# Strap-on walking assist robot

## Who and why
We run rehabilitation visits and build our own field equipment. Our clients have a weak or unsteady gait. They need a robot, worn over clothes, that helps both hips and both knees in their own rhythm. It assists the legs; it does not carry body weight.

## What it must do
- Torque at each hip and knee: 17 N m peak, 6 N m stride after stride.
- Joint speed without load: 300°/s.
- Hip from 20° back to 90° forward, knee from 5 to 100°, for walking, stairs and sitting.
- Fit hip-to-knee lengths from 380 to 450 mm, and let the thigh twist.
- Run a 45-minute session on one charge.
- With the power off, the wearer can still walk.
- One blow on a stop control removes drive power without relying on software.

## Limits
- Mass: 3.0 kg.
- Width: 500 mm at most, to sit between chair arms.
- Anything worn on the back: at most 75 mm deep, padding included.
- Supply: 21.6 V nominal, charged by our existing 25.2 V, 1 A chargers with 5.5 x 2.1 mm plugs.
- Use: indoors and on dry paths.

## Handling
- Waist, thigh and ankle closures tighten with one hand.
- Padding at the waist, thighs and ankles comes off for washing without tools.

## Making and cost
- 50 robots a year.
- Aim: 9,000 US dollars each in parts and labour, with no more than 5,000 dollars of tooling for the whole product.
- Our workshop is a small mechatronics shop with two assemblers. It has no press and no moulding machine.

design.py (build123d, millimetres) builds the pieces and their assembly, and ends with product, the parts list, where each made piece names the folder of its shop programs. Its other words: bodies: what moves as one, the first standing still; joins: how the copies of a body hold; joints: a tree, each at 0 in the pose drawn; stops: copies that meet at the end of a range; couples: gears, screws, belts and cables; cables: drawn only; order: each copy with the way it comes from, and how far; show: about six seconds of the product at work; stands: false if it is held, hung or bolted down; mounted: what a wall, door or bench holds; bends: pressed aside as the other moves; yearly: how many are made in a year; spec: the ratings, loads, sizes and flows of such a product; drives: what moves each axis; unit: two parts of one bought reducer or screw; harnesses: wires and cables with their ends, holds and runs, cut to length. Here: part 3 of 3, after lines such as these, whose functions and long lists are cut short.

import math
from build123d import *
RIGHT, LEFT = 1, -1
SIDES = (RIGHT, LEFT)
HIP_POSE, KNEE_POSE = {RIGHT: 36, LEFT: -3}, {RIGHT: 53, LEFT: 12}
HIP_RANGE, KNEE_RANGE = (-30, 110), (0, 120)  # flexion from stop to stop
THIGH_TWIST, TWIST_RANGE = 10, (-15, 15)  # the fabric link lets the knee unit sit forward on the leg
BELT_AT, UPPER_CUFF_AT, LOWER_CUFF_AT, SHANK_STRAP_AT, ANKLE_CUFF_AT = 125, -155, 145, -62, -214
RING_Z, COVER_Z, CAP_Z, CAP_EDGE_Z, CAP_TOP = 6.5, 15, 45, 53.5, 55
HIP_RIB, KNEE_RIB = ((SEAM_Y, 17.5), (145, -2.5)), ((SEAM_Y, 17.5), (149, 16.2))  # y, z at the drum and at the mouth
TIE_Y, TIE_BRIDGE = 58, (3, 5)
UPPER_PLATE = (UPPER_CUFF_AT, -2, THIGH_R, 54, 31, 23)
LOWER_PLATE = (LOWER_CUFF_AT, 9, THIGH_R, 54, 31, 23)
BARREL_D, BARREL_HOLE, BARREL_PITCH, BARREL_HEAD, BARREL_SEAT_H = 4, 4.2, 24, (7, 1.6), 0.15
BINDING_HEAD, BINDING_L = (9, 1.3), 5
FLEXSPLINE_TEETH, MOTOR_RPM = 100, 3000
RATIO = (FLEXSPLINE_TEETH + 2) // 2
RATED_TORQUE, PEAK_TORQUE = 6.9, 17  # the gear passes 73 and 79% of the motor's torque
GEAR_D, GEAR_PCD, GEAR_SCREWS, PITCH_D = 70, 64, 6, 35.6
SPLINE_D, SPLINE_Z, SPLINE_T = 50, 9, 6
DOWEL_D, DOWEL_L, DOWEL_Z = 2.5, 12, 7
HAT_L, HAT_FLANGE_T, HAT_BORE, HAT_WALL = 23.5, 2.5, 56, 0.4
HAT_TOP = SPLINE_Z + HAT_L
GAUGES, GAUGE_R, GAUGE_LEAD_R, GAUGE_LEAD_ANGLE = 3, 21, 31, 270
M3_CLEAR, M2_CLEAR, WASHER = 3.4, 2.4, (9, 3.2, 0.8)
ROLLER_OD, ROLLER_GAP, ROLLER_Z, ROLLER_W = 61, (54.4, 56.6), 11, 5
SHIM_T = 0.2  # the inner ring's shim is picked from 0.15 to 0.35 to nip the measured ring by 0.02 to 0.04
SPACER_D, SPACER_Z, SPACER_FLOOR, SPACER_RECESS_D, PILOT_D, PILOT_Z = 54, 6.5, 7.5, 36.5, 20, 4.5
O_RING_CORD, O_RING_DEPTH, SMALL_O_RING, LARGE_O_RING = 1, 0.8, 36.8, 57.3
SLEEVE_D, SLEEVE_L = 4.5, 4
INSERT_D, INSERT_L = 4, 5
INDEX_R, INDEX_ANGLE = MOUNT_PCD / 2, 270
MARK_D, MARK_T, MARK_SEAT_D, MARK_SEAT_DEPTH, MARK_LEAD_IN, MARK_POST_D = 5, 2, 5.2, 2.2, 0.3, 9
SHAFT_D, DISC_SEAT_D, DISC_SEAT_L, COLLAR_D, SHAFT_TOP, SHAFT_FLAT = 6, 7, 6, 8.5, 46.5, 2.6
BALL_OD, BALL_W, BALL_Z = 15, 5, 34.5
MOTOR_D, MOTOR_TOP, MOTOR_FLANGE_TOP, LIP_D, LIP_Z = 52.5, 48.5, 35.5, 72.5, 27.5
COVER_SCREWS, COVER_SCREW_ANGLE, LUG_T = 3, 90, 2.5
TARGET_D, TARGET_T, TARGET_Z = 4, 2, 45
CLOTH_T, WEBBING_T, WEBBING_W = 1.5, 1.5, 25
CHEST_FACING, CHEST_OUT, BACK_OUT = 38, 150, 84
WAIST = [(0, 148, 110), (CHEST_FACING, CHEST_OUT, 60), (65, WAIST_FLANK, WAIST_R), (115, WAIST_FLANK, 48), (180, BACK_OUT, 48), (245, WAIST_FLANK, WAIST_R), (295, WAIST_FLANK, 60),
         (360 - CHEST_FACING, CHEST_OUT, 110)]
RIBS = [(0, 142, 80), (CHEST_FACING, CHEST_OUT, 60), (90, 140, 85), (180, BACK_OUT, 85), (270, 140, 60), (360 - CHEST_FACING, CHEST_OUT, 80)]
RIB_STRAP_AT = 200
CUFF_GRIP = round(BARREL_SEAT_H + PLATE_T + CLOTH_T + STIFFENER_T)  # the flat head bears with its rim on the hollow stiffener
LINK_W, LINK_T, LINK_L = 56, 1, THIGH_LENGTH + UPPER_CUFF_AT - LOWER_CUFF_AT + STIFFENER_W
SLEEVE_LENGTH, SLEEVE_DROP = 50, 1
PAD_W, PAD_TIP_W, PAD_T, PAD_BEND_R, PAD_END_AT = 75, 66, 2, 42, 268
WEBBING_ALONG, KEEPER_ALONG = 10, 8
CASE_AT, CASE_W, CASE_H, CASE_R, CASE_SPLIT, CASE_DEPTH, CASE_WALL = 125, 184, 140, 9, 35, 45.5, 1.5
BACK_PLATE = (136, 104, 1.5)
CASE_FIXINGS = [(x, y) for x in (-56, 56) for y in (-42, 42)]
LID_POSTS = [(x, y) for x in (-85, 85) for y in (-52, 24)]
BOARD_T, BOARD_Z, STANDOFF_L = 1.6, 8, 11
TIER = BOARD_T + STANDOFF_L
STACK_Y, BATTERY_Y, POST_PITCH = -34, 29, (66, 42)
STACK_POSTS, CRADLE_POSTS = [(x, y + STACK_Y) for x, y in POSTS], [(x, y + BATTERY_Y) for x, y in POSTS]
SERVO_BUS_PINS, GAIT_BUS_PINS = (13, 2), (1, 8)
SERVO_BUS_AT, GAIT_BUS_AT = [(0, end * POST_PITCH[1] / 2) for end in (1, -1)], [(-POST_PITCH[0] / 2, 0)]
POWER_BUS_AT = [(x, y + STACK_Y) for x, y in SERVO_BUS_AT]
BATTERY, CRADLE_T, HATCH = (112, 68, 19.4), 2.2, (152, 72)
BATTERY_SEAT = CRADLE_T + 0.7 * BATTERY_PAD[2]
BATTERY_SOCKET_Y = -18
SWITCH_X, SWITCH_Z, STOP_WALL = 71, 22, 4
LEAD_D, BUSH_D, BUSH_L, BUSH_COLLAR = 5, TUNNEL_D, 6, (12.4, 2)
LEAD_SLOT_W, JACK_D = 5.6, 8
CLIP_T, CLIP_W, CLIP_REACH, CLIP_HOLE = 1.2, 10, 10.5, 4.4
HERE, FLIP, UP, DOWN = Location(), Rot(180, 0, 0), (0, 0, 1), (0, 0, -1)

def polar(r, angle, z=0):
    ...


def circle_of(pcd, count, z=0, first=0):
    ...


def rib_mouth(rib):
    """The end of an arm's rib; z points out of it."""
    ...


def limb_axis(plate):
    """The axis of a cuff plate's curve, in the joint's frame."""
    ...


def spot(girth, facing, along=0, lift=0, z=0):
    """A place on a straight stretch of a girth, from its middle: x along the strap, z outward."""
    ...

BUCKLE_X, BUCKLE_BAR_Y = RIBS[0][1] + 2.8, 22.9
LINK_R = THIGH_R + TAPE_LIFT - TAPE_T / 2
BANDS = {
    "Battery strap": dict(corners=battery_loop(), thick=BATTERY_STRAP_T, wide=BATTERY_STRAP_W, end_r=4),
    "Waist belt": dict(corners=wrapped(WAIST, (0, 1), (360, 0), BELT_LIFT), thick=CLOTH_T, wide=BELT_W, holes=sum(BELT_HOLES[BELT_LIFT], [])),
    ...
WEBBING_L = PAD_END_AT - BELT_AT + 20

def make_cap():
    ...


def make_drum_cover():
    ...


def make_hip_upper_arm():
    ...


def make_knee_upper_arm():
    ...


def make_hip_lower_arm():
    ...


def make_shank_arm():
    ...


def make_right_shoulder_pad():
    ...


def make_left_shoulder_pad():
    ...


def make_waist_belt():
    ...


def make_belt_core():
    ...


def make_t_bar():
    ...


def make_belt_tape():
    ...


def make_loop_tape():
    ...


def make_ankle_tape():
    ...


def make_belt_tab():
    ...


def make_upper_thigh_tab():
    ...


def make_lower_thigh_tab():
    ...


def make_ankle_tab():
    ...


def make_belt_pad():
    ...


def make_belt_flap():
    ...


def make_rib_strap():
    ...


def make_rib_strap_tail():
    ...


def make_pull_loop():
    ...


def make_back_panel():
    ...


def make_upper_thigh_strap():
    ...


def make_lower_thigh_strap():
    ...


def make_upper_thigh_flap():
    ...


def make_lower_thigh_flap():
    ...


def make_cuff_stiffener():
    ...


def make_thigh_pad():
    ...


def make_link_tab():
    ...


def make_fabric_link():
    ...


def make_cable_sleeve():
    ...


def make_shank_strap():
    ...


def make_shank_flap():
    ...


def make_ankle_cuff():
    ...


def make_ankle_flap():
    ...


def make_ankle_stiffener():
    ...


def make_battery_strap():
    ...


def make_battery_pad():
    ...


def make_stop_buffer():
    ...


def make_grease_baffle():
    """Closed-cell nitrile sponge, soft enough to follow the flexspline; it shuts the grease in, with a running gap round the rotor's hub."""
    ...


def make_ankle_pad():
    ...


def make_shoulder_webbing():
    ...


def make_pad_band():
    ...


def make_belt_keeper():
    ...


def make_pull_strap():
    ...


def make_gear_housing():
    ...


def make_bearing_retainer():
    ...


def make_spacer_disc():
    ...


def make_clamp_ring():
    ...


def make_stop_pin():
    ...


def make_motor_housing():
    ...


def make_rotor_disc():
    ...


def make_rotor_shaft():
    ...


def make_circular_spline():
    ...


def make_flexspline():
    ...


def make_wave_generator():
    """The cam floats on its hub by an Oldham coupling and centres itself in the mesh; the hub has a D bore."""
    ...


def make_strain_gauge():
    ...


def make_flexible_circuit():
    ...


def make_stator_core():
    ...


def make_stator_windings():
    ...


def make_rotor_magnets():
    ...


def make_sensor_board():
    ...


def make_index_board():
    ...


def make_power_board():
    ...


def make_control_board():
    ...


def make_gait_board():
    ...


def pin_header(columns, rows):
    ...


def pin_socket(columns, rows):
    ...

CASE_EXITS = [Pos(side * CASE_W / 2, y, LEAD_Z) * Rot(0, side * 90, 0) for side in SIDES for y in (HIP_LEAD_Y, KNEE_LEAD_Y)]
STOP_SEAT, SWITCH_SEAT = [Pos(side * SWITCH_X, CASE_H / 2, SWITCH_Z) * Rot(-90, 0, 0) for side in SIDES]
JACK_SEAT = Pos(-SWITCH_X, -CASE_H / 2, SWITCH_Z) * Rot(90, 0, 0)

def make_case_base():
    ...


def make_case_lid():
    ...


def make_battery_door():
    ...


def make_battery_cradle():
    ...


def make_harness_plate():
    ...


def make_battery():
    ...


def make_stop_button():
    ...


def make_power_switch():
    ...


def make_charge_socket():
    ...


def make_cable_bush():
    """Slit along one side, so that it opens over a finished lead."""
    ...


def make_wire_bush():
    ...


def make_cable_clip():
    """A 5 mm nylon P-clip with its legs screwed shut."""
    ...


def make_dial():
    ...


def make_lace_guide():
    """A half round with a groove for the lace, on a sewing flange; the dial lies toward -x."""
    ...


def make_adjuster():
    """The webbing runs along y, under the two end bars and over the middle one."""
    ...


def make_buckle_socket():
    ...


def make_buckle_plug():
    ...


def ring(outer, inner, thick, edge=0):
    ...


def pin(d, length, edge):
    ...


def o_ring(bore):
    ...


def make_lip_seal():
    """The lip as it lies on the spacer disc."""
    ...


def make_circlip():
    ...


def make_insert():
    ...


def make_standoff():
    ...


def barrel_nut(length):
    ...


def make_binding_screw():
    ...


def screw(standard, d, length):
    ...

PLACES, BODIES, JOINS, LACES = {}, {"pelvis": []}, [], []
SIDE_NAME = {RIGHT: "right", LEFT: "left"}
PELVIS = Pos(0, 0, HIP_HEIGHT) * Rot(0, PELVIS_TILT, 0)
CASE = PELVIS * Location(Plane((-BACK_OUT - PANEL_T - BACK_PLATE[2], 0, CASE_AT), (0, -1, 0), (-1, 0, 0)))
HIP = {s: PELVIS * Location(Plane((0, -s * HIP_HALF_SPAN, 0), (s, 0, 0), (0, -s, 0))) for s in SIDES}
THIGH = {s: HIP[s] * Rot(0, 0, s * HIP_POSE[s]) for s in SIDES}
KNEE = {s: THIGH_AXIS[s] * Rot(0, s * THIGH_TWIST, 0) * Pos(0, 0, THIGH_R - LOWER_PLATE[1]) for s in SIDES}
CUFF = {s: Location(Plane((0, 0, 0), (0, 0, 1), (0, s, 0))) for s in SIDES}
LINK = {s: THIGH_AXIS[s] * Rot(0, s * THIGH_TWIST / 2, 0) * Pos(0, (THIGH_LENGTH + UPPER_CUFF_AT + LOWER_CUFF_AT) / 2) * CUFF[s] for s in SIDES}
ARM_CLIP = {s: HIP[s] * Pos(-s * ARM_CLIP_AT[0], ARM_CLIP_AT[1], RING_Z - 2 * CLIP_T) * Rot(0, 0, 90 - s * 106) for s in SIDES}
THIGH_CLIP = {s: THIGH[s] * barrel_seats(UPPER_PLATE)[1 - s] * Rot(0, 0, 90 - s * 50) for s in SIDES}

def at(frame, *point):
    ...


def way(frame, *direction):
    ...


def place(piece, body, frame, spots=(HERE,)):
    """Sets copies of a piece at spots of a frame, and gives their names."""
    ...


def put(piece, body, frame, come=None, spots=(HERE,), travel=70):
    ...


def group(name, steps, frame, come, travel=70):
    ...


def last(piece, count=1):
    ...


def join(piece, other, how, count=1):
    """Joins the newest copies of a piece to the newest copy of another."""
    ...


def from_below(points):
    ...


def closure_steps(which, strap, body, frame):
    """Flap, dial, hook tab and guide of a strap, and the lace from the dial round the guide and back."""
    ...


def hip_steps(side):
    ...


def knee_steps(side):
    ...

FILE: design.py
def harness_steps():
    belt, ribs, steps = PELVIS * Pos(0, 0, BELT_AT), PELVIS * Pos(0, 0, RIB_STRAP_AT), []

    def sewn(piece, onto, frame, come, travel=70):
        steps.append(put(piece, "pelvis", frame, come, travel=travel))
        for other in onto:
            join(piece, other, "sew")

    steps.append(put("Waist belt", "pelvis", belt))
    for turn in (HERE, FLIP):
        sewn("Belt core", ["Waist belt"], belt * turn, UP)
        steps += [put("T-bar", "pelvis", belt * turn, UP), put("Belt tape", "pelvis", belt * turn, UP)]
        join("Belt tape", "T-bar", "glue")  # self-adhesive
    steps += group("belt pad", [put("Belt pad", "pelvis", belt), put("Loop tape", "pelvis", belt, UP, (HERE, FLIP))], belt, UP)
    join("Loop tape", "Belt pad", "glue", 2)  # self-adhesive
    JOINS.extend([*pair, "sew"] for pair in zip(last("Loop tape", 2), last("Belt tape", 2)))  # hook-and-loop, so that the pad peels off for washing
    steps += closure_steps("Belt", "Waist belt", "pelvis", belt)
    sewn("Belt keeper", ["Belt tab"], belt * spot(WAIST, -CHEST_FACING, 16, CLOTH_T), UP)
    for turn in (HERE, FLIP):
        sewn("Belt keeper", ["Waist belt"], belt * turn * spot(WAIST, 65, KEEPER_ALONG), UP)
    sewn("Pull strap", ["Belt flap"], belt * spot(WAIST, 0, 34, CLOTH_T, -38), UP)
    buckle = ribs * Location(Plane((BUCKLE_X, 0, 0), (0, 1, 0), (1, 0, 0)))
    sewn("Back panel", ["Waist belt"], PELVIS * Rot(90, 0, 0), (-1, 0, 0))
    sewn("Rib strap", ["Back panel"], ribs, UP, 220)
    steps.append({"put": place("Buckle socket", "pelvis", buckle) + place("Buckle plug", "pelvis", buckle), "along": "Rib strap-1"})
    join("Buckle socket", "Rib strap", "sew")
    join("Buckle plug", "Rib strap", "sew")  # this end is threaded and can be set, and the halves unclip
    sewn("Rib strap tail", ["Rib strap"], ribs * spot(RIBS, 270, 30) * Rot(0, 0, 196) * Rot(90, 0, 0), (0, 1, 0))
    for side in SIDES:
        pad, chest = SIDE_NAME[side].title() + " shoulder pad", PELVIS * spot(WAIST, -side * CHEST_FACING, -side * WEBBING_ALONG)
        sewn(pad, ["Back panel"], PELVIS, (-0.2, 0, 1), 300)
        sewn("Shoulder webbing", [pad, "Rib strap", "Waist belt"], chest * Pos(0, PAD_END_AT - WEBBING_L / 2), UP)
        steps.append(put("Adjuster", "pelvis", chest * Pos(0, PAD_END_AT - PAD_TIP_W / 2 - 6)) | {"along": last("Shoulder webbing")[0]})
        join("Adjuster", "Shoulder webbing", "sew")  # the webbing is cut to the wearer's length and sewn at both ends, so the adjuster only sits on it
        sewn("Pad band", [pad], chest * Pos(0, PAD_END_AT + 7.5), UP)
        sewn("Pull loop", ["Shoulder webbing"], chest * Pos(0, BELT_AT + 20, WEBBING_T) * Rot(0, 0, 90) * Rot(90, 0, 0), (0, 1, 0))
    sewn("Harness plate", ["Back panel"], CASE * Pos(0, 0, -BACK_PLATE[2]), UP)
    return steps

def case_steps():
    def stacked(piece, points, z):
        return put(piece, "pelvis", CASE, UP, [(x, y, z) for x, y in points])

    def soldered(board, y, tier, *connectors):
        frame = CASE * Pos(0, y, BOARD_Z + tier * TIER)
        parts = [put(board, "pelvis", frame)]
        for piece, points, side in connectors:
            parts.append(put(piece, "pelvis", frame, side, [(*point, BOARD_T if side == UP else 0) for point in points]))
            join(piece, board, "solder", len(points))
        return group(board.lower(), parts, frame, UP)

    steps = [put("Case base", "pelvis", CASE), stacked("Insert", STACK_POSTS + CRADLE_POSTS, BOARD_Z),
             put("Stop button", "pelvis", CASE * STOP_SEAT, UP), put("Stop button nut", "pelvis", CASE * STOP_SEAT * Pos(0, 0, -STOP_WALL) * FLIP)
             | {"path": [[40 * v for v in way(CASE, 0, -1, 0)], [60 * v for v in way(CASE, -0.3, 0, 1)]]},
             put("Power switch", "pelvis", CASE * SWITCH_SEAT, UP),
             put("Charge socket", "pelvis", CASE * JACK_SEAT, UP), put("Charge socket nut", "pelvis", CASE * JACK_SEAT * Pos(0, 0, -CASE_WALL) * FLIP, UP, travel=30),
             *soldered("Power board", 0, 0, ("Servo bus header", POWER_BUS_AT, UP)), stacked("Standoff", STACK_POSTS + CRADLE_POSTS, BOARD_Z + BOARD_T),
             *soldered("Control board", STACK_Y, 1, ("Servo bus socket", SERVO_BUS_AT, DOWN), ("Gait bus header", GAIT_BUS_AT, UP)), stacked("Standoff", STACK_POSTS, BOARD_Z + TIER + BOARD_T),
             *soldered("Gait board", STACK_Y, 2, ("Gait bus socket", GAIT_BUS_AT, DOWN)), stacked("Board screw", STACK_POSTS, BOARD_Z + 2 * TIER + BOARD_T),
             stacked("Battery cradle", [(0, BATTERY_Y)], BOARD_Z + TIER), stacked("Cradle screw", CRADLE_POSTS, BOARD_Z + TIER + CRADLE_T - 0.09),
             stacked("Battery pad", [(side * POST_PITCH[0] / 2, BATTERY_Y) for side in SIDES], BOARD_Z + TIER + CRADLE_T),
             stacked("Battery", [(0, BATTERY_Y)], BOARD_Z + TIER + BATTERY_SEAT),
             put("Battery strap", "pelvis", CASE * Location(Plane((0, BATTERY_Y, BOARD_Z + TIER), (0, 1, 0), (1, 0, 0)))) | {"in_place": "wound"}]
    join("Battery pad", "Battery", "glue", 2)
    join("Battery strap", "Battery cradle", "tie")  # closed on itself by hook-and-loop tape
    join("Battery strap", "Battery", "tie")
    join("Insert", "Case base", "press", len(STACK_POSTS + CRADLE_POSTS))  # knurled and melted in
    join("Power switch", "Case base", "snap")
    return [*group("back case", steps, CASE, UP), put("Case screw", "pelvis", CASE, DOWN, from_below([(x, y, -BACK_PLATE[2]) for x, y in CASE_FIXINGS]), 30)]


UNITS = [(f"{SIDE_NAME[s]} {joint}", body, frames[s]) for s in SIDES for joint, body, frames in (("hip", "pelvis", HIP), ("knee", SIDE_NAME[s] + " knee frame", KNEE))]


def lead_steps():
    """What closes over the finished leads, and then the thigh pads."""
    steps = []
    for k, (_, body, frame) in enumerate(UNITS):
        steps.append(put("Cable bush", body, frame * Location(rib_mouth(KNEE_RIB if k % 2 else HIP_RIB).offset(0.2)), UP, travel=20))
        JOINS.append([*last("Cable bush"), f"{'Knee' if k % 2 else 'Hip'} upper arm-{k // 2 + 1}", "snap"])
    steps += [put("Cable bush", "pelvis", CASE * seat, UP, travel=20) for seat in CASE_EXITS]
    join("Cable bush", "Case base", "snap", len(CASE_EXITS))
    for k, side in enumerate(SIDES, 1):
        thigh = SIDE_NAME[side] + " thigh"
        steps += [put("Cable clip", "pelvis", ARM_CLIP[side], DOWN), put("Washer", "pelvis", ARM_CLIP[side] * FLIP, UP), put("Tapping screw", "pelvis", ARM_CLIP[side] * FLIP, UP, [(0, 0, WASHER[2])]),
                  put("Cable clip", thigh, THIGH_CLIP[side], UP), put("Clip nut", thigh, THIGH_CLIP[side], DOWN, from_below([(0, 0, -CUFF_GRIP)]), 20),
                  put("Washer", thigh, THIGH_CLIP[side], UP, [(0, 0, 2 * CLIP_T)]), put("Clip screw", thigh, THIGH_CLIP[side], UP, [(0, 0, 2 * CLIP_T + WASHER[2])]),
                  put("Cable sleeve", thigh, LINK[side], (1, 0, 0), [(LINK_R, 0, -side * SLEEVE_DROP)])]
        JOINS.append([*last("Cable sleeve"), f"Fabric link-{k}", "sew"])  # sleeve and pads hold by hook-and-loop
        for body, cuff in ((thigh, THIGH[side] * limb_axis(UPPER_PLATE)), (SIDE_NAME[side] + " knee frame", KNEE[side] * limb_axis(LOWER_PLATE))):
            steps.append(put("Thigh pad", body, cuff * CUFF[side], (-1, 0, 0), travel=20))
            JOINS.append([*last("Thigh pad"), f"Link tab-{len(PLACES['Thigh pad'])}", "sew"])
    return steps


def closing_steps():
    steps = []
    for _, body, frame in UNITS:
        steps += [put("Drum cover", body, frame, UP), put("Cover screw", body, frame, UP, circle_of(GEAR_PCD, COVER_SCREWS, MOTOR_FLANGE_TOP + LUG_T, COVER_SCREW_ANGLE)),
                  put("Cap", body, frame, UP)]
        join("Cap", "Drum cover", "snap")
    steps += [put("Case lid", "pelvis", CASE, UP), put("Tapping screw", "pelvis", CASE, UP, [(x, y, CASE_SPLIT + 2) for x, y in LID_POSTS]),
              put("Battery door", "pelvis", CASE, UP, [(0, BATTERY_Y, CASE_DEPTH)])]
    join("Battery door", "Case lid", "snap")
    return steps


ORDER = [*harness_steps(), *hip_steps(RIGHT), *knee_steps(RIGHT), *hip_steps(LEFT), *knee_steps(LEFT), *case_steps(), *lead_steps(), *closing_steps()]


def copies(piece, shape):
    return [location * shape for location in PLACES[piece]]


# Electrics
#   VBAT  21.6 V: pack with 20 A protection, AWG16 lead, 15 A fuse. The charge socket feeds it through a 1.5 A fuse and a diode, and locks the drives out.
#   VM    21.6 V, 8.8 A with all four motors at rated torque and 16 A for seconds at peak: VBAT through a transistor with soft start.
#   +3V3  0.8 A: VBAT through a 1 A fuse and the rocker switch to a step-down converter; each joint's lead has a switch of its own that limits at 1 A.
#   The stop button's first contact holds VM's transistor on. Its second clears a latch, which puts the bridges to sleep and turns that transistor off too;
#   the processors read the latch and VM, and the drives stay off until they are armed anew.
#   Each motor has one bridge of 8 A peak on the power board (2.2 A rated, 5 A peak) and three wires in its joint's lead.
#   The sensor board reads rotor encoder, index switch (three wires), gauges (four wires) and the winding's thermistor, and answers on an RS-485 pair in the lead's
#   screened cable, whose drain wire has a pin at each end. Each pair has an SM712 TVS array at the sensor board's socket and another at the control board's.
#   After switching on, the drives are armed only once every joint has passed its index. The stop button leaves +3V3 on, so the count of turns is kept.
#   There are no brakes and no fans: walking loses about 3 W in a drum, and the thermistor limits longer effort.
PHASE_NETS, PHASE_COLOURS = ("U", "V", "W"), ("brown", "grey", "blue")
DATA_NETS, DATA_COLOURS = ("GND", "GND", "+3V3", "DA", "DB"), ("screen", "black", "red", "white", "green")
GAUGE_NETS, GAUGE_COLOURS = ("+3V3", "SIG+", "SIG-", "GND"), ("red", "green", "white", "black")
INDEX_NETS, INDEX_COLOURS = ("+3V3", "INDEX", "GND"), ("red", "yellow", "black")
STOP_NETS = ("STOP1", "STOP1_BACK", "STOP2", "CLEAR")
MOTOR_AMPS = 2.2
SUPPLY_AMPS = len(UNITS) * MOTOR_AMPS
FREE_LENGTH = {"in case": 33, "hip span": 150, "belt span": 130, "hip loop": 335, "above link": 78, "in sleeve": 42, "below link": 48, "in arm": 94, "to motor": 70, "to sensors": 75,
               "gauge": 26, "index": 46, "battery": 48, "switch": 30, "stop": 30, "charge": 30}


def lead_nets(axis):
    """The nets of a joint's lead as the power board names them."""
    return [net if net == "GND" else f"{net}_{axis}" for net in PHASE_NETS + DATA_NETS]


def bush_hold(number, seat):
    return {"by": f"Cable bush-{number}", "at": at(seat, 0, 0, (BUSH_COLLAR[1] - BUSH_L) / 2), "along": way(seat, *UP)}


def clip_hold(number, seat):
    return {"by": f"Cable clip-{number}", "at": at(seat, -CLIP_REACH, 0, LEAD_D / 2 + CLIP_T), "along": way(seat, 0, 1, 0)}


def joint_lead(k):
    """It is finished and tested on the bench; its two small plugs go through the arm's tunnel one after the other."""
    (joint, _, frame), side, knee = UNITS[k - 1], SIDES[(k - 1) // 2], k % 2 == 0
    kind, mouth = "knee" if knee else "hip", frame * Location(rib_mouth(KNEE_RIB if knee else HIP_RIB).offset(0.2))
    holds = {"case": bush_hold(len(UNITS) + k, CASE * CASE_EXITS[k - 1]), "arm": bush_hold(k, mouth),
             "tail": {"tie": f"{kind.title()} upper arm-{(k + 1) // 2}", "at": at(frame, 0, TIE_Y, COVER_Z + LEAD_D / 2), "along": way(frame, 0, 1, 0)}}
    outside = ["case", FREE_LENGTH["hip span"], at(HIP[side], -side * 60, 154, -20), at(HIP[side], -side * 20, 168, -7), "arm"]
    if knee:
        holds |= {"above hip": clip_hold(k - 1, ARM_CLIP[side]), "below hip": clip_hold(k, THIGH_CLIP[side])}
        for name, end in (("sleeve top", 1), ("sleeve foot", -1)):
            holds[name] = {"by": f"Cable sleeve-{k // 2}", "at": at(LINK[side], LINK_R + LEAD_D / 2 + 0.2, 0, side * (end * FREE_LENGTH["in sleeve"] / 2 - SLEEVE_DROP)),
                           "along": way(LINK[side], *UP)}
        outside = ["case", FREE_LENGTH["belt span"], "above hip", FREE_LENGTH["hip loop"], at(HIP[side], -side * 58, -15, 4), "below hip",
                   FREE_LENGTH["above link"], "sleeve top", FREE_LENGTH["in sleeve"], "sleeve foot", FREE_LENGTH["below link"], "arm"]
    nets = [net if net == own else f"{net}>{own}" for net, own in zip(lead_nets((joint[0] + kind[0]).upper()), PHASE_NETS + DATA_NETS)]
    return {"name": joint.capitalize() + " lead", "after": "Case screw-1",
            "ends": {"amplifier": {"board": "Power board-1", "ref": f"J{k}", "keyed": "each lead reaches only the socket behind its bush"},
                     "motor": {"board": f"Sensor board-{k}", "ref": "J1", "out": way(frame, 0, 1, 0)}, "sensors": {"board": f"Sensor board-{k}", "ref": "J2"}},
            "holds": holds,
            "runs": [["amplifier", FREE_LENGTH["in case"], "case"], {"via": outside, "cover": "braid"}, ["arm", FREE_LENGTH["in arm"], "tail"],
                     *(["tail", FREE_LENGTH["to " + end], *(at(frame, s * x, y, z) for x, y, z in ((16, 38, 32), (25, 24, 42))), end] for s, end in ((-1, "motor"), (1, "sensors")))],
            "wires": [[nets[pin - 1], f"amplifier.{pin}", f"motor.{pin}", "AWG24 silicone " + colour, MOTOR_AMPS] for pin, colour in enumerate(PHASE_COLOURS, 1)],
            "cables": [{"kind": "4x0.08 screened robot cable, twisted pairs", "d": 2.8, "from": "amplifier", "to": "sensors",
                        "cores": [[nets[pin + 2], str(pin + 3), str(pin), colour, 0.08] for pin, colour in enumerate(DATA_COLOURS, 1)]}]}


def gauge_wires(k):
    joint, _, frame = UNITS[k - 1]
    return {"name": joint.capitalize() + " gauge wires", "after": f"Sensor board-{k}",
            "ends": {"gauges": {"on": f"Flexible circuit-{k}", "by": "lead", "at": at(frame, *polar(GAUGE_LEAD_R, GAUGE_LEAD_ANGLE, HAT_TOP + 0.2)), "out": way(frame, *UP),
                                "row": way(frame, *polar(1, GAUGE_LEAD_ANGLE + 90)), "pitch": 0.9},
                     "board": {"board": f"Sensor board-{k}", "ref": "J3", "fitted_in_place": True}},
            "runs": [{"via": ["gauges", FREE_LENGTH["gauge"], at(frame, *polar(GAUGE_LEAD_R, GAUGE_LEAD_ANGLE, MOTOR_FLANGE_TOP + 4)), "board"], "cover": "twisted"}],
            "wires": [[net, f"gauges.{pin}", f"board.{pin}", "AWG32 PTFE " + colour, 0.01] for pin, (net, colour) in enumerate(zip(GAUGE_NETS, GAUGE_COLOURS), 1)]}


def index_wires(k):
    joint, _, frame = UNITS[k - 1]
    return {"name": joint.capitalize() + " index wires", "after": f"@{joint} drive",
            "ends": {"switch": {"board": f"Index board-{k}", "ref": "J1"}, "board": {"board": f"Sensor board-{k}", "ref": "J4"}},
            "runs": [["switch", FREE_LENGTH["index"], at(frame, *polar(INDEX_R, INDEX_ANGLE, MOTOR_FLANGE_TOP)), "board"]],
            "wires": [[net, f"switch.{pin}", f"board.{pin}", "AWG32 PTFE " + colour, 0.01] for pin, (net, colour) in enumerate(zip(INDEX_NETS, INDEX_COLOURS), 1)]}


def tab(copy, seat, by, x, z):
    return {"on": copy, "by": by, "at": at(CASE * seat, x, 0, z), "out": way(CASE * seat, *DOWN)}


BATTERY_LEAD = {
    "name": "Battery lead", "after": "Battery-1",
    "ends": {"pack": {"on": "Battery-1", "by": "XT30", "at": at(CASE, -BATTERY[0] / 2, BATTERY_Y + BATTERY_SOCKET_Y, BOARD_Z + TIER + CRADLE_T + BATTERY[2] / 2), "out": way(CASE, -1, 0, 0),
                      "row": way(CASE, 0, 1, 0)},
             "board": {"board": "Power board-1", "ref": "J5", "keyed": "the pack has the sockets and the board the pins"}},
    "runs": [["pack", FREE_LENGTH["battery"], "board"]],
    "wires": [[net, f"pack.{pin}", f"board.{pin}", "AWG16 silicone " + colour, SUPPLY_AMPS] for pin, (net, colour) in enumerate((("GND", "black"), ("BAT", "red")), 1)]}
STOP_LEAD = {
    "name": "Stop lead", "after": "@power board",
    "ends": {"button": tab("Stop button-1", STOP_SEAT, "solder", 0, -33) | {"row": way(CASE, 1, 0, 0), "pitch": 3}, "board": {"board": "Power board-1", "ref": "J6"}},
    "runs": [["button", FREE_LENGTH["stop"], "board"]],
    "wires": [[net, f"button.{pin}", f"board.{pin}", "AWG26 " + colour, 0.01] for pin, (net, colour) in enumerate(zip(STOP_NETS, ("yellow", "orange", "white", "violet")), 1)]}
SWITCH_LEAD = {
    "name": "Switch lead", "after": "@power board",
    "ends": {"switch": tab("Power switch-1", SWITCH_SEAT, "solder", 0, -19) | {"row": way(CASE, 1, 0, 0), "pitch": 7}, "board": {"board": "Power board-1", "ref": "J7"}},
    "runs": [["switch", FREE_LENGTH["switch"], "board"]],
    "wires": [[net, f"switch.{pin}", f"board.{pin}", "AWG24 " + colour, 0.2] for pin, (net, colour) in enumerate((("KEY", "red"), ("VLOG", "orange")), 1)]}
CHARGE_LEAD = {
    "name": "Charge lead", "after": "@power board",
    "ends": {"socket": tab("Charge socket-1", JACK_SEAT, "solder", 0, -12.5) | {"row": way(CASE, 1, 0, 0), "pitch": 4}, "board": {"board": "Power board-1", "ref": "J8"}},
    "runs": [["socket", FREE_LENGTH["charge"], "board"]],
    "wires": [[net, f"socket.{pin}", f"board.{pin}", "AWG24 " + colour, 1] for pin, (net, colour) in enumerate((("CHARGE", "red"), ("GND", "black")), 1)]}

# Every machine screw goes in with threadlocker, which also seals the clamp ring's threads against grease
SCREWS = {"Gear screw": ("ISO4762", 3, 10), "Mount screw": ("ISO7380", 3, 6), "Output screw": ("ISO7380", 3, 18), "Keeper screw": ("ISO10642", 3, 12), "Retainer screw": ("ISO7045", 2, 5),
          "End screw": ("ISO7380", 3, 6), "Sensor screw": ("ISO7045", 2, 4), "Cover screw": ("ISO4762", 2.5, 5), "Board screw": ("ISO7380", 3, 6),
          "Cradle screw": ("ISO10642", 3, 8), "Tapping screw": ("TAPPING", 2.9, 9.5), "Case screw": ("TAPPING", 2.9, 9.5), "Clip screw": ("ISO7380", 3, 6)}
BARREL_NUTS = {"Cuff nut": CUFF_GRIP, "Clip nut": CUFF_GRIP + 2 * CLIP_T}
WHITE, MINT = "#f2f1ee paint", "#6fcf9f paint"
REDUCER = f"strain wave reducer, hat component set 14, {HAT_L} long with Oldham coupling, 50 to 1, 6.9 N m average, 18 N m peak"
MOTOR = "frameless axial-gap servo motor 50 x 11, 21.6 V 30 W, 3000 rpm free, 0.185 N m at 2.2 A, 0.42 N m peak at 5 A, with thermistor in the winding"
ROLLERS = "crossed roller bearing 50 x 61 x 5, 3.2 kN static"
BUCKLE = "low-profile chest strap buckle for 25 mm webbing"


def made(material, finish, *names, **more):
    return {name: {"folder": name.lower().replace(" ", "_").replace("-", "_"), "material": material, "finish": finish, **more} for name in names}


def bought(name, material, finish, grams, **more):
    return {"bought": name, "material": material, "finish": finish, "grams": grams, **more}


def thread(male, d, pitch, start, end):
    return {"male": male, "d": d, "pitch": pitch, "from": start, "to": end}


def leg_joints(side):
    name = SIDE_NAME[side]
    thigh, frame = name + " thigh", name + " knee frame"
    hip = {"type": "hinge", "on": "pelvis", "at": at(HIP[side], 0, 0, SPLINE_Z), "axis": way(HIP[side], 0, 0, side)}
    knee = {"type": "hinge", "on": frame, "at": at(KNEE[side], 0, 0, SPLINE_Z), "axis": way(KNEE[side], 0, 0, -side)}
    # Past 95 degrees the upper cuff presses on the belt and both give; the belt's give also lets the leg swing sideways, which is no joint here
    # The fabric link bends every way, and its overlap sets the thigh's length, with lead drawn through the slackened clip; only its twist is a joint
    return [{"name": name + " hip", **hip, "moves": thigh, "range": [limit - HIP_POSE[side] for limit in HIP_RANGE]},
            {"name": name + " hip rotor", **hip, "moves": name + " hip rotor"},
            {"name": name + " thigh twist", "type": "hinge", "on": thigh, "moves": frame, "at": at(LINK[side], LINK_R - LINK_T / 2, 0, 0), "axis": way(LINK[side], *UP),
             "range": [limit - THIGH_TWIST for limit in TWIST_RANGE], "flexes": f"Fabric link-{SIDES.index(side) + 1}"},
            {"name": name + " knee", **knee, "moves": name + " shank", "range": [limit - KNEE_POSE[side] for limit in KNEE_RANGE]},
            {"name": name + " knee rotor", **knee, "moves": name + " knee rotor"}]


STOPS = [{"joint": f"{SIDE_NAME[s]} {joint}", "at": limit - pose[s], "between": [f"Stop buffer-{4 * k + 2 * j + end}", f"Stop pin-{2 * k + j + 1}"]} for k, s in enumerate(SIDES)
         for j, (joint, limits, pose, sense) in enumerate((("hip", HIP_RANGE, HIP_POSE, s), ("knee", KNEE_RANGE, KNEE_POSE, -s))) for end, limit in enumerate(limits[::sense], 1)]
GAIT = [(34, 5), (24, 16), (6, 6), (-12, 36), (18, 66), (40, 38)]  # hip and knee flexion through one stride


def posed(right, left, seconds, **more):
    angles = {RIGHT: right, LEFT: left}
    return {"move": {f"{SIDE_NAME[s]} {joint}": angles[s][k] - pose[s] for s in SIDES for k, (joint, pose) in enumerate((("hip", HIP_POSE), ("knee", KNEE_POSE)))}, "seconds": seconds, **more}


if __name__ == "__main__":
    assembly = Compound(children=[
        *copies("Cap", make_cap()),  # Cap
        *copies("Drum cover", make_drum_cover()),  # Drum cover
        *copies("Hip upper arm", make_hip_upper_arm()),  # Hip upper arm
        *copies("Hip lower arm", make_hip_lower_arm()),  # Hip lower arm
        *copies("Knee upper arm", make_knee_upper_arm()),  # Knee upper arm
        *copies("Shank arm", make_shank_arm()),  # Shank arm
        *copies("Gear housing", make_gear_housing()),  # Gear housing
        *copies("Motor housing", make_motor_housing()),  # Motor housing
        *copies("Bearing retainer", make_bearing_retainer()),  # Bearing retainer
        *copies("Spacer disc", make_spacer_disc()),  # Spacer disc
        *copies("Clamp ring", make_clamp_ring()),  # Clamp ring
        *copies("Rotor shaft", make_rotor_shaft()),  # Rotor shaft
        *copies("Rotor disc", make_rotor_disc()),  # Rotor disc
        *copies("Stop pin", make_stop_pin()),  # Stop pin
        *copies("Stop buffer", make_stop_buffer()),  # Stop buffer
        *copies("Grease baffle", make_grease_baffle()),  # Grease baffle
        *copies("Sensor board", make_sensor_board()),  # Sensor board
        *copies("Index board", make_index_board()),  # Index board
        *copies("Power board", make_power_board()),  # Power board
        *copies("Control board", make_control_board()),  # Control board
        *copies("Gait board", make_gait_board()),  # Gait board
        *copies("Case base", make_case_base()),  # Case base
        *copies("Case lid", make_case_lid()),  # Case lid
        *copies("Battery door", make_battery_door()),  # Battery door
        *copies("Battery cradle", make_battery_cradle()),  # Battery cradle
        *copies("Harness plate", make_harness_plate()),  # Harness plate
        *copies("Belt core", make_belt_core()),  # Belt core
        *copies("T-bar", make_t_bar()),  # T-bar
        *copies("Cuff stiffener", make_cuff_stiffener()),  # Cuff stiffener
        *copies("Ankle stiffener", make_ankle_stiffener()),  # Ankle stiffener
        *copies("Belt pad", make_belt_pad()),  # Belt pad
        *copies("Thigh pad", make_thigh_pad()),  # Thigh pad
        *copies("Ankle pad", make_ankle_pad()),  # Ankle pad
        *copies("Battery pad", make_battery_pad()),  # Battery pad
        *copies("Waist belt", make_waist_belt()),  # Waist belt
        *copies("Belt flap", make_belt_flap()),  # Belt flap
        *copies("Belt keeper", make_belt_keeper()),  # Belt keeper
        *copies("Pull strap", make_pull_strap()),  # Pull strap
        *copies("Back panel", make_back_panel()),  # Back panel
        *copies("Rib strap", make_rib_strap()),  # Rib strap
        *copies("Rib strap tail", make_rib_strap_tail()),  # Rib strap tail
        *copies("Right shoulder pad", make_right_shoulder_pad()),  # Right shoulder pad
        *copies("Left shoulder pad", make_left_shoulder_pad()),  # Left shoulder pad
        *copies("Shoulder webbing", make_shoulder_webbing()),  # Shoulder webbing
        *copies("Pad band", make_pad_band()),  # Pad band
        *copies("Pull loop", make_pull_loop()),  # Pull loop
        *copies("Upper thigh strap", make_upper_thigh_strap()),  # Upper thigh strap
        *copies("Upper thigh flap", make_upper_thigh_flap()),  # Upper thigh flap
        *copies("Lower thigh strap", make_lower_thigh_strap()),  # Lower thigh strap
        *copies("Lower thigh flap", make_lower_thigh_flap()),  # Lower thigh flap
        *copies("Link tab", make_link_tab()),  # Link tab
        *copies("Fabric link", make_fabric_link()),  # Fabric link
        *copies("Cable sleeve", make_cable_sleeve()),  # Cable sleeve
        *copies("Shank strap", make_shank_strap()),  # Shank strap
        *copies("Shank flap", make_shank_flap()),  # Shank flap
        *copies("Ankle cuff", make_ankle_cuff()),  # Ankle cuff
        *copies("Ankle flap", make_ankle_flap()),  # Ankle flap
        *copies("Belt tape", make_belt_tape()),  # Belt tape
        *copies("Loop tape", make_loop_tape()),  # Loop tape
        *copies("Ankle tape", make_ankle_tape()),  # Ankle tape
        *copies("Belt tab", make_belt_tab()),  # Belt tab
        *copies("Upper thigh tab", make_upper_thigh_tab()),  # Upper thigh tab
        *copies("Lower thigh tab", make_lower_thigh_tab()),  # Lower thigh tab
        *copies("Ankle tab", make_ankle_tab()),  # Ankle tab
        *copies("Battery strap", make_battery_strap()),  # Battery strap
        *copies("Circular spline", make_circular_spline()),  # Circular spline
        *copies("Flexspline", make_flexspline()),  # Flexspline
        *copies("Wave generator", make_wave_generator()),  # Wave generator
        *copies("Strain gauge", make_strain_gauge()),  # Strain gauge
        *copies("Flexible circuit", make_flexible_circuit()),  # Flexible circuit
        *copies("Stator core", make_stator_core()),  # Stator core
        *copies("Stator windings", make_stator_windings()),  # Stator windings
        *copies("Rotor magnets", make_rotor_magnets()),  # Rotor magnets
        *copies("Lip seal", make_lip_seal()),  # Lip seal
        *copies("Circlip", make_circlip()),  # Circlip
        *copies("Insert", make_insert()),  # Insert
        *copies("Wire bush", make_wire_bush()),  # Wire bush
        *copies("Standoff", make_standoff()),  # Standoff
        *copies("Battery", make_battery()),  # Battery
        *copies("Stop button", make_stop_button()),  # Stop button
        *copies("Power switch", make_power_switch()),  # Power switch
        *copies("Cable bush", make_cable_bush()),  # Cable bush
        *copies("Cable clip", make_cable_clip()),  # Cable clip
        *copies("Charge socket", make_charge_socket()),  # Charge socket
        *copies("Dial", make_dial()),  # Dial
        *copies("Lace guide", make_lace_guide()),  # Lace guide
        *copies("Adjuster", make_adjuster()),  # Adjuster
        *copies("Buckle socket", make_buckle_socket()),  # Buckle socket
        *copies("Buckle plug", make_buckle_plug()),  # Buckle plug
        *copies("Output bearing outer ring", ring(ROLLER_OD, ROLLER_GAP[1], ROLLER_W, 0.3)),  # Output bearing outer ring
        *copies("Output bearing inner ring", ring(ROLLER_GAP[0], SPLINE_D, ROLLER_W, 0.3)),  # Output bearing inner ring
        *copies("Rotor bearing outer ring", ring(BALL_OD, 9.4, BALL_W, 0.3)),  # Rotor bearing outer ring
        *copies("Rotor bearing inner ring", ring(8.9, SHAFT_D, BALL_W)),  # Rotor bearing inner ring
        *copies("Shim", ring(COLLAR_D, SHAFT_D + 0.3, SHIM_T)),  # Shim
        *copies("Washer", ring(*WASHER)),  # Washer
        *copies("Sleeve", ring(SLEEVE_D, 3.3, SLEEVE_L)),  # Sleeve
        *copies("Stop button nut", ring(20, 16, 4, 0.3)),  # Stop button nut
        *copies("Encoder magnet", pin(TARGET_D, TARGET_T, 0.2)),  # Encoder magnet
        *copies("Index magnet", pin(MARK_D, MARK_T, 0.2)),  # Index magnet
        *copies("Dowel", pin(DOWEL_D, DOWEL_L, 0.2)),  # Dowel
        *copies("Bearing shim", ring(SPACER_D, SPLINE_D, SHIM_T)),  # Bearing shim
        *copies("Charge socket nut", ring(11, JACK_D, 2, 0.3)),  # Charge socket nut
        *copies("Output O-ring", o_ring(SMALL_O_RING)),  # Output O-ring
        *copies("Housing O-ring", o_ring(LARGE_O_RING)),  # Housing O-ring
        *copies("Cuff nut", barrel_nut(BARREL_NUTS["Cuff nut"])),  # Cuff nut
        *copies("Clip nut", barrel_nut(BARREL_NUTS["Clip nut"])),  # Clip nut
        *copies("Gear screw", screw(*SCREWS["Gear screw"])),  # Gear screw
        *copies("Mount screw", screw(*SCREWS["Mount screw"])),  # Mount screw
        *copies("Output screw", screw(*SCREWS["Output screw"])),  # Output screw
        *copies("Keeper screw", screw(*SCREWS["Keeper screw"])),  # Keeper screw
        *copies("Retainer screw", screw(*SCREWS["Retainer screw"])),  # Retainer screw
        *copies("End screw", screw(*SCREWS["End screw"])),  # End screw
        *copies("Sensor screw", screw(*SCREWS["Sensor screw"])),  # Sensor screw
        *copies("Cover screw", screw(*SCREWS["Cover screw"])),  # Cover screw
        *copies("Board screw", screw(*SCREWS["Board screw"])),  # Board screw
        *copies("Cradle screw", screw(*SCREWS["Cradle screw"])),  # Cradle screw
        *copies("Tapping screw", screw(*SCREWS["Tapping screw"])),  # Tapping screw
        *copies("Case screw", screw(*SCREWS["Case screw"])),  # Case screw
        *copies("Cuff screw", make_binding_screw()),  # Cuff screw
        *copies("Clip screw", screw(*SCREWS["Clip screw"])),  # Clip screw
        *copies("Servo bus header", pin_header(*SERVO_BUS_PINS)),  # Servo bus header
        *copies("Servo bus socket", pin_socket(*SERVO_BUS_PINS)),  # Servo bus socket
        *copies("Gait bus header", pin_header(*GAIT_BUS_PINS)),  # Gait bus header
        *copies("Gait bus socket", pin_socket(*GAIT_BUS_PINS)),  # Gait bus socket
    ])

product = {
    "name": "Walking assist robot",
    "yearly": 50,
    "pieces": {
        **made("PA12", MINT, "Cap"),
        **made("PA12", WHITE, "Drum cover", "Hip upper arm", "Hip lower arm", "Knee upper arm", "Shank arm", "Case base", "Case lid", "Battery door"),
        **made("PA12", "white plastic", "Battery cradle"),
        **made("aluminium 6061-T6", "aluminium", "Gear housing", "Motor housing", "Bearing retainer", "T-bar"),
        **made("aluminium 7075-T6", "aluminium", "Spacer disc", "Clamp ring"),
        **made("stainless steel 303", "stainless steel", "Rotor shaft", "Stop pin"),
        **made("rubber", "black rubber", "Stop buffer"),
        **made("free-cutting steel 11SMnPb30", "nickel", "Rotor disc"),
        **made("FR4", "green plastic", "Sensor board", "Power board", "Control board", "Gait board"),
        **made("ABS", "black plastic", "Harness plate", "Belt core", "Cuff stiffener", "Ankle stiffener"),  # PVC in the series, which a laser may not cut
        **made("foam", "black foam", "Belt pad", "Thigh pad", "Ankle pad", "Battery pad", "Grease baffle"),
        **made("fabric", "black fabric", "Waist belt", "Belt flap", "Belt keeper", "Pull strap", "Back panel", "Rib strap", "Rib strap tail", "Right shoulder pad", "Left shoulder pad",
               "Shoulder webbing", "Pad band", "Pull loop", "Upper thigh strap", "Upper thigh flap", "Lower thigh strap", "Lower thigh flap", "Fabric link",
               "Shank strap", "Shank flap", "Ankle cuff", "Ankle flap", "Battery strap", "Loop tape"),
        **made("fabric", "black fabric", "Link tab", "Cable sleeve", "Belt tape", "Ankle tape", "Belt tab", "Upper thigh tab", "Lower thigh tab", "Ankle tab"),  # hook tape
        **made("FR4", "green plastic", "Index board"),
        "Circular spline": bought(REDUCER, "ductile iron", "grey steel", 37),
        "Flexspline": bought(REDUCER, "alloy steel", "bright steel", 38),
        "Wave generator": bought(REDUCER, "bearing steel", "bright steel", 31),
        "Stator core": bought(MOTOR, "pressed iron powder", "steel", 41),
        "Stator windings": bought(MOTOR, "copper, potted", "copper", 29),
        "Rotor magnets": bought(MOTOR, "neodymium", "nickel", 16),
        "Output bearing outer ring": bought(ROLLERS, "bearing steel", "ground steel", 17),
        "Output bearing inner ring": bought(ROLLERS, "bearing steel", "ground steel", 15),
        "Rotor bearing outer ring": {"bought": "BEARING 696", "grams": 2.6},
        "Rotor bearing inner ring": {"bought": "BEARING 696", "grams": 1.3},
        "Strain gauge": bought("encapsulated foil strain gauge, full shear bridge, 1000 ohm", "constantan on polyimide", "copper", 0.01),  # three in parallel give 333 ohm
        "Flexible circuit": bought("flexible circuit of the reducer's torque sensor", "polyimide", "#c87a1e plastic", 0.2),
        "Lip seal": bought("lip seal 54 x 59 x 2, NBR", "rubber NBR", "black rubber", 0.8),
        "Output O-ring": {"bought": f"ORING {SMALL_O_RING}x{O_RING_CORD}"},
        "Housing O-ring": {"bought": f"ORING {LARGE_O_RING}x{O_RING_CORD}"},
        "Circlip": bought("shaft circlip DIN 471 6 x 0.7, groove 5.7 x 0.8", "spring steel", "blackened spring steel", 0.14, flexible=True),
        "Shim": bought("shim ring 6 x 8.5 x 0.2, steel", "steel", "steel", 0.04),
        "Bearing shim": bought(f"shim ring {SPLINE_D} x {SPACER_D} x {SHIM_T}, steel", "steel", "steel", 0.5),
        "Washer": bought("large washer ISO 7093 M3, 3.2 x 9 x 0.8", "steel", "zinc steel", 0.35),
        "Sleeve": bought(f"knurled compression limiter M3, {SLEEVE_D} x {SLEEVE_L}, aluminium", "aluminium", "aluminium", 0.1),
        "Encoder magnet": bought(f"diametrically magnetised disc magnet {TARGET_D} x {TARGET_T}, N35H", "neodymium", "nickel", 0.2),
        "Index magnet": bought(f"axially magnetised disc magnet {MARK_D} x {MARK_T}, N35H", "neodymium", "nickel", 0.3),
        "Dowel": {"bought": f"ISO2338 {DOWEL_D}x{DOWEL_L}"},
        "Insert": {"bought": f"INSERT M3x{INSERT_L}"},
        "Standoff": bought("male-female hexagon standoff M3 x 11 + 6, 5.5 across flats, aluminium", "aluminium", "aluminium", 0.75,
                           threads=[thread(True, 3, 0.5, [0, 0, 0], [0, 0, -6]), thread(False, 3, 0.5, [0, 0, STANDOFF_L], [0, 0, STANDOFF_L - 7])]),
        "Servo bus header": bought("pin header 2 x 13, 2.54 mm pitch", "pa6", "black plastic", 1.5),
        "Servo bus socket": bought("socket strip 2 x 13, 2.54 mm pitch", "pa6", "black plastic", 2.2),
        "Gait bus header": bought("pin header 1 x 8, 2.54 mm pitch", "pa6", "black plastic", 0.5),
        "Gait bus socket": bought("socket strip 1 x 8, 2.54 mm pitch", "pa6", "black plastic", 0.7),
        "Battery": bought("lithium-ion battery pack 6S1P 21.6 V 2 Ah of high-drain cells with 20 A protection board, balancer, thermistor and XT30 socket", "lithium-ion cells", "blue plastic", 270),
        "Stop button": bought("emergency stop button 16 mm, 30 mm head, twist release, 2 NC", "pa6", "red plastic", 17, threads=[thread(True, 16, 1, [0, 0, -9.5], [0, 0, -0.5])]),
        "Stop button nut": bought("knurled fixing ring M16 x 1", "pa6", "grey plastic", 0.6, threads=[thread(False, 16, 1, [0, 0, 0], [0, 0, 4])]),
        "Power switch": bought("rectangular rocker switch 21 x 15, cut-out 19.2 x 13, 1-pole, 10 A", "pa66", "black plastic", 4),
        "Charge socket": bought("panel DC socket 5.5 x 2.1, M8 x 1, for a 25.2 V 1 A charger", "pa66", "black plastic", 1.5, threads=[thread(True, JACK_D, 1, [0, 0, -8], [0, 0, 0])]),
        "Charge socket nut": bought("knurled fixing ring M8 x 1", "pa6", "grey plastic", 0.1, threads=[thread(False, JACK_D, 1, [0, 0, 0], [0, 0, 2])]),
        "Cable bush": bought(f"slit barbed rubber strain relief bush for a {LEAD_D} mm lead, {BUSH_D} mm hole", "rubber", "black rubber", 0.7),
        "Wire bush": bought("nylon shoulder bush 3.6 x 6 x 2, flange 8", "pa66", "black plastic", 0.1),
        "Cable clip": bought("moulded cable loop clamp for a 5 mm lead", "pa6", "black plastic", 0.6),
        "Dial": bought("ratchet lace dial 22 mm with sewing flange and coated steel lace", "pa6", "black plastic", 4),
        "Lace guide": bought("sew-on lace guide 20 mm", "pa6", "black plastic", 0.9),
        "Adjuster": bought("strap adjuster 25 mm, acetal, black", "pom", "black plastic", 1.6),
        "Buckle socket": bought(BUCKLE, "pom", "black plastic", 3.2),

        "Buckle plug": bought(BUCKLE, "pom", "black plastic", 2.8),
        "Cuff screw": bought(f"binding screw M3 x {BINDING_L}, flat head {BINDING_HEAD[0]}, aluminium", "aluminium", "aluminium", 0.3, threads=[thread(True, 3, 0.5, [0, 0, 0], [0, 0, -BINDING_L])]),
        **{name: bought(f"barrel nut M3, {BARREL_D} x {length:g}, domed head {BARREL_HEAD[0]}, ribbed under the head, aluminium", "aluminium", WHITE, 0.2,
                        threads=[thread(False, 3, 0.5, [0, 0, -length], [0, 0, 0])]) for name, length in BARREL_NUTS.items()},
        **{name: {"bought": f"{standard} {'' if standard == 'TAPPING' else 'M'}{d}x{length}"} for name, (standard, d, length) in SCREWS.items()},
    },
    "bodies": BODIES,
    "joins": JOINS,
    "joints": [*leg_joints(RIGHT), *leg_joints(LEFT)],
    "stops": STOPS,
    "bends": [*(stop["between"] for stop in STOPS), *(["Pull strap-1", copy] for copy in ("Lace guide-5", "Upper thigh tab-2"))],  # a raised thigh brushes the hanging strap aside
    "couples": [{"follows": joint + " rotor", "drive": joint, "ratio": RATIO, "between": [f"Wave generator-{k}", f"Circular spline-{k}"], "unit": True} for k, (joint, *_) in enumerate(UNITS, 1)],
    "drives": [{"joint": joint, "by": [f"Stator core-{k}", f"Rotor magnets-{k}"], "rated": RATED_TORQUE, "peak": PEAK_TORQUE, "speed": round(6 * MOTOR_RPM / RATIO),
                "brake": False} for k, (joint, *_) in enumerate(UNITS, 1)],
    "harnesses": [BATTERY_LEAD, STOP_LEAD, SWITCH_LEAD, CHARGE_LEAD, *(harness(k + 1) for k in range(len(UNITS)) for harness in (joint_lead, gauge_wires, index_wires))],
    "cables": LACES,
    "order": ORDER,
    "show": [*(posed(GAIT[k % 6], GAIT[(k + 3) % 6], 0.3, steady=True) for k in range(5, 15)), posed((70, 85), (0, 6), 1), posed((10, 10), (70, 85), 1.2),
             posed(*[(HIP_POSE[s], KNEE_POSE[s]) for s in SIDES], 1)],
    "stands": False,
    "mounted": ["Waist belt-1"],  # the wearer's pelvis carries the belt, and her legs the knee units
    "spec": {"grams": 3000, "volts": 21.6,
             "loads": [{"joint": joint, "newton_metres": PEAK_TORQUE} for joint, *_ in UNITS]},
}
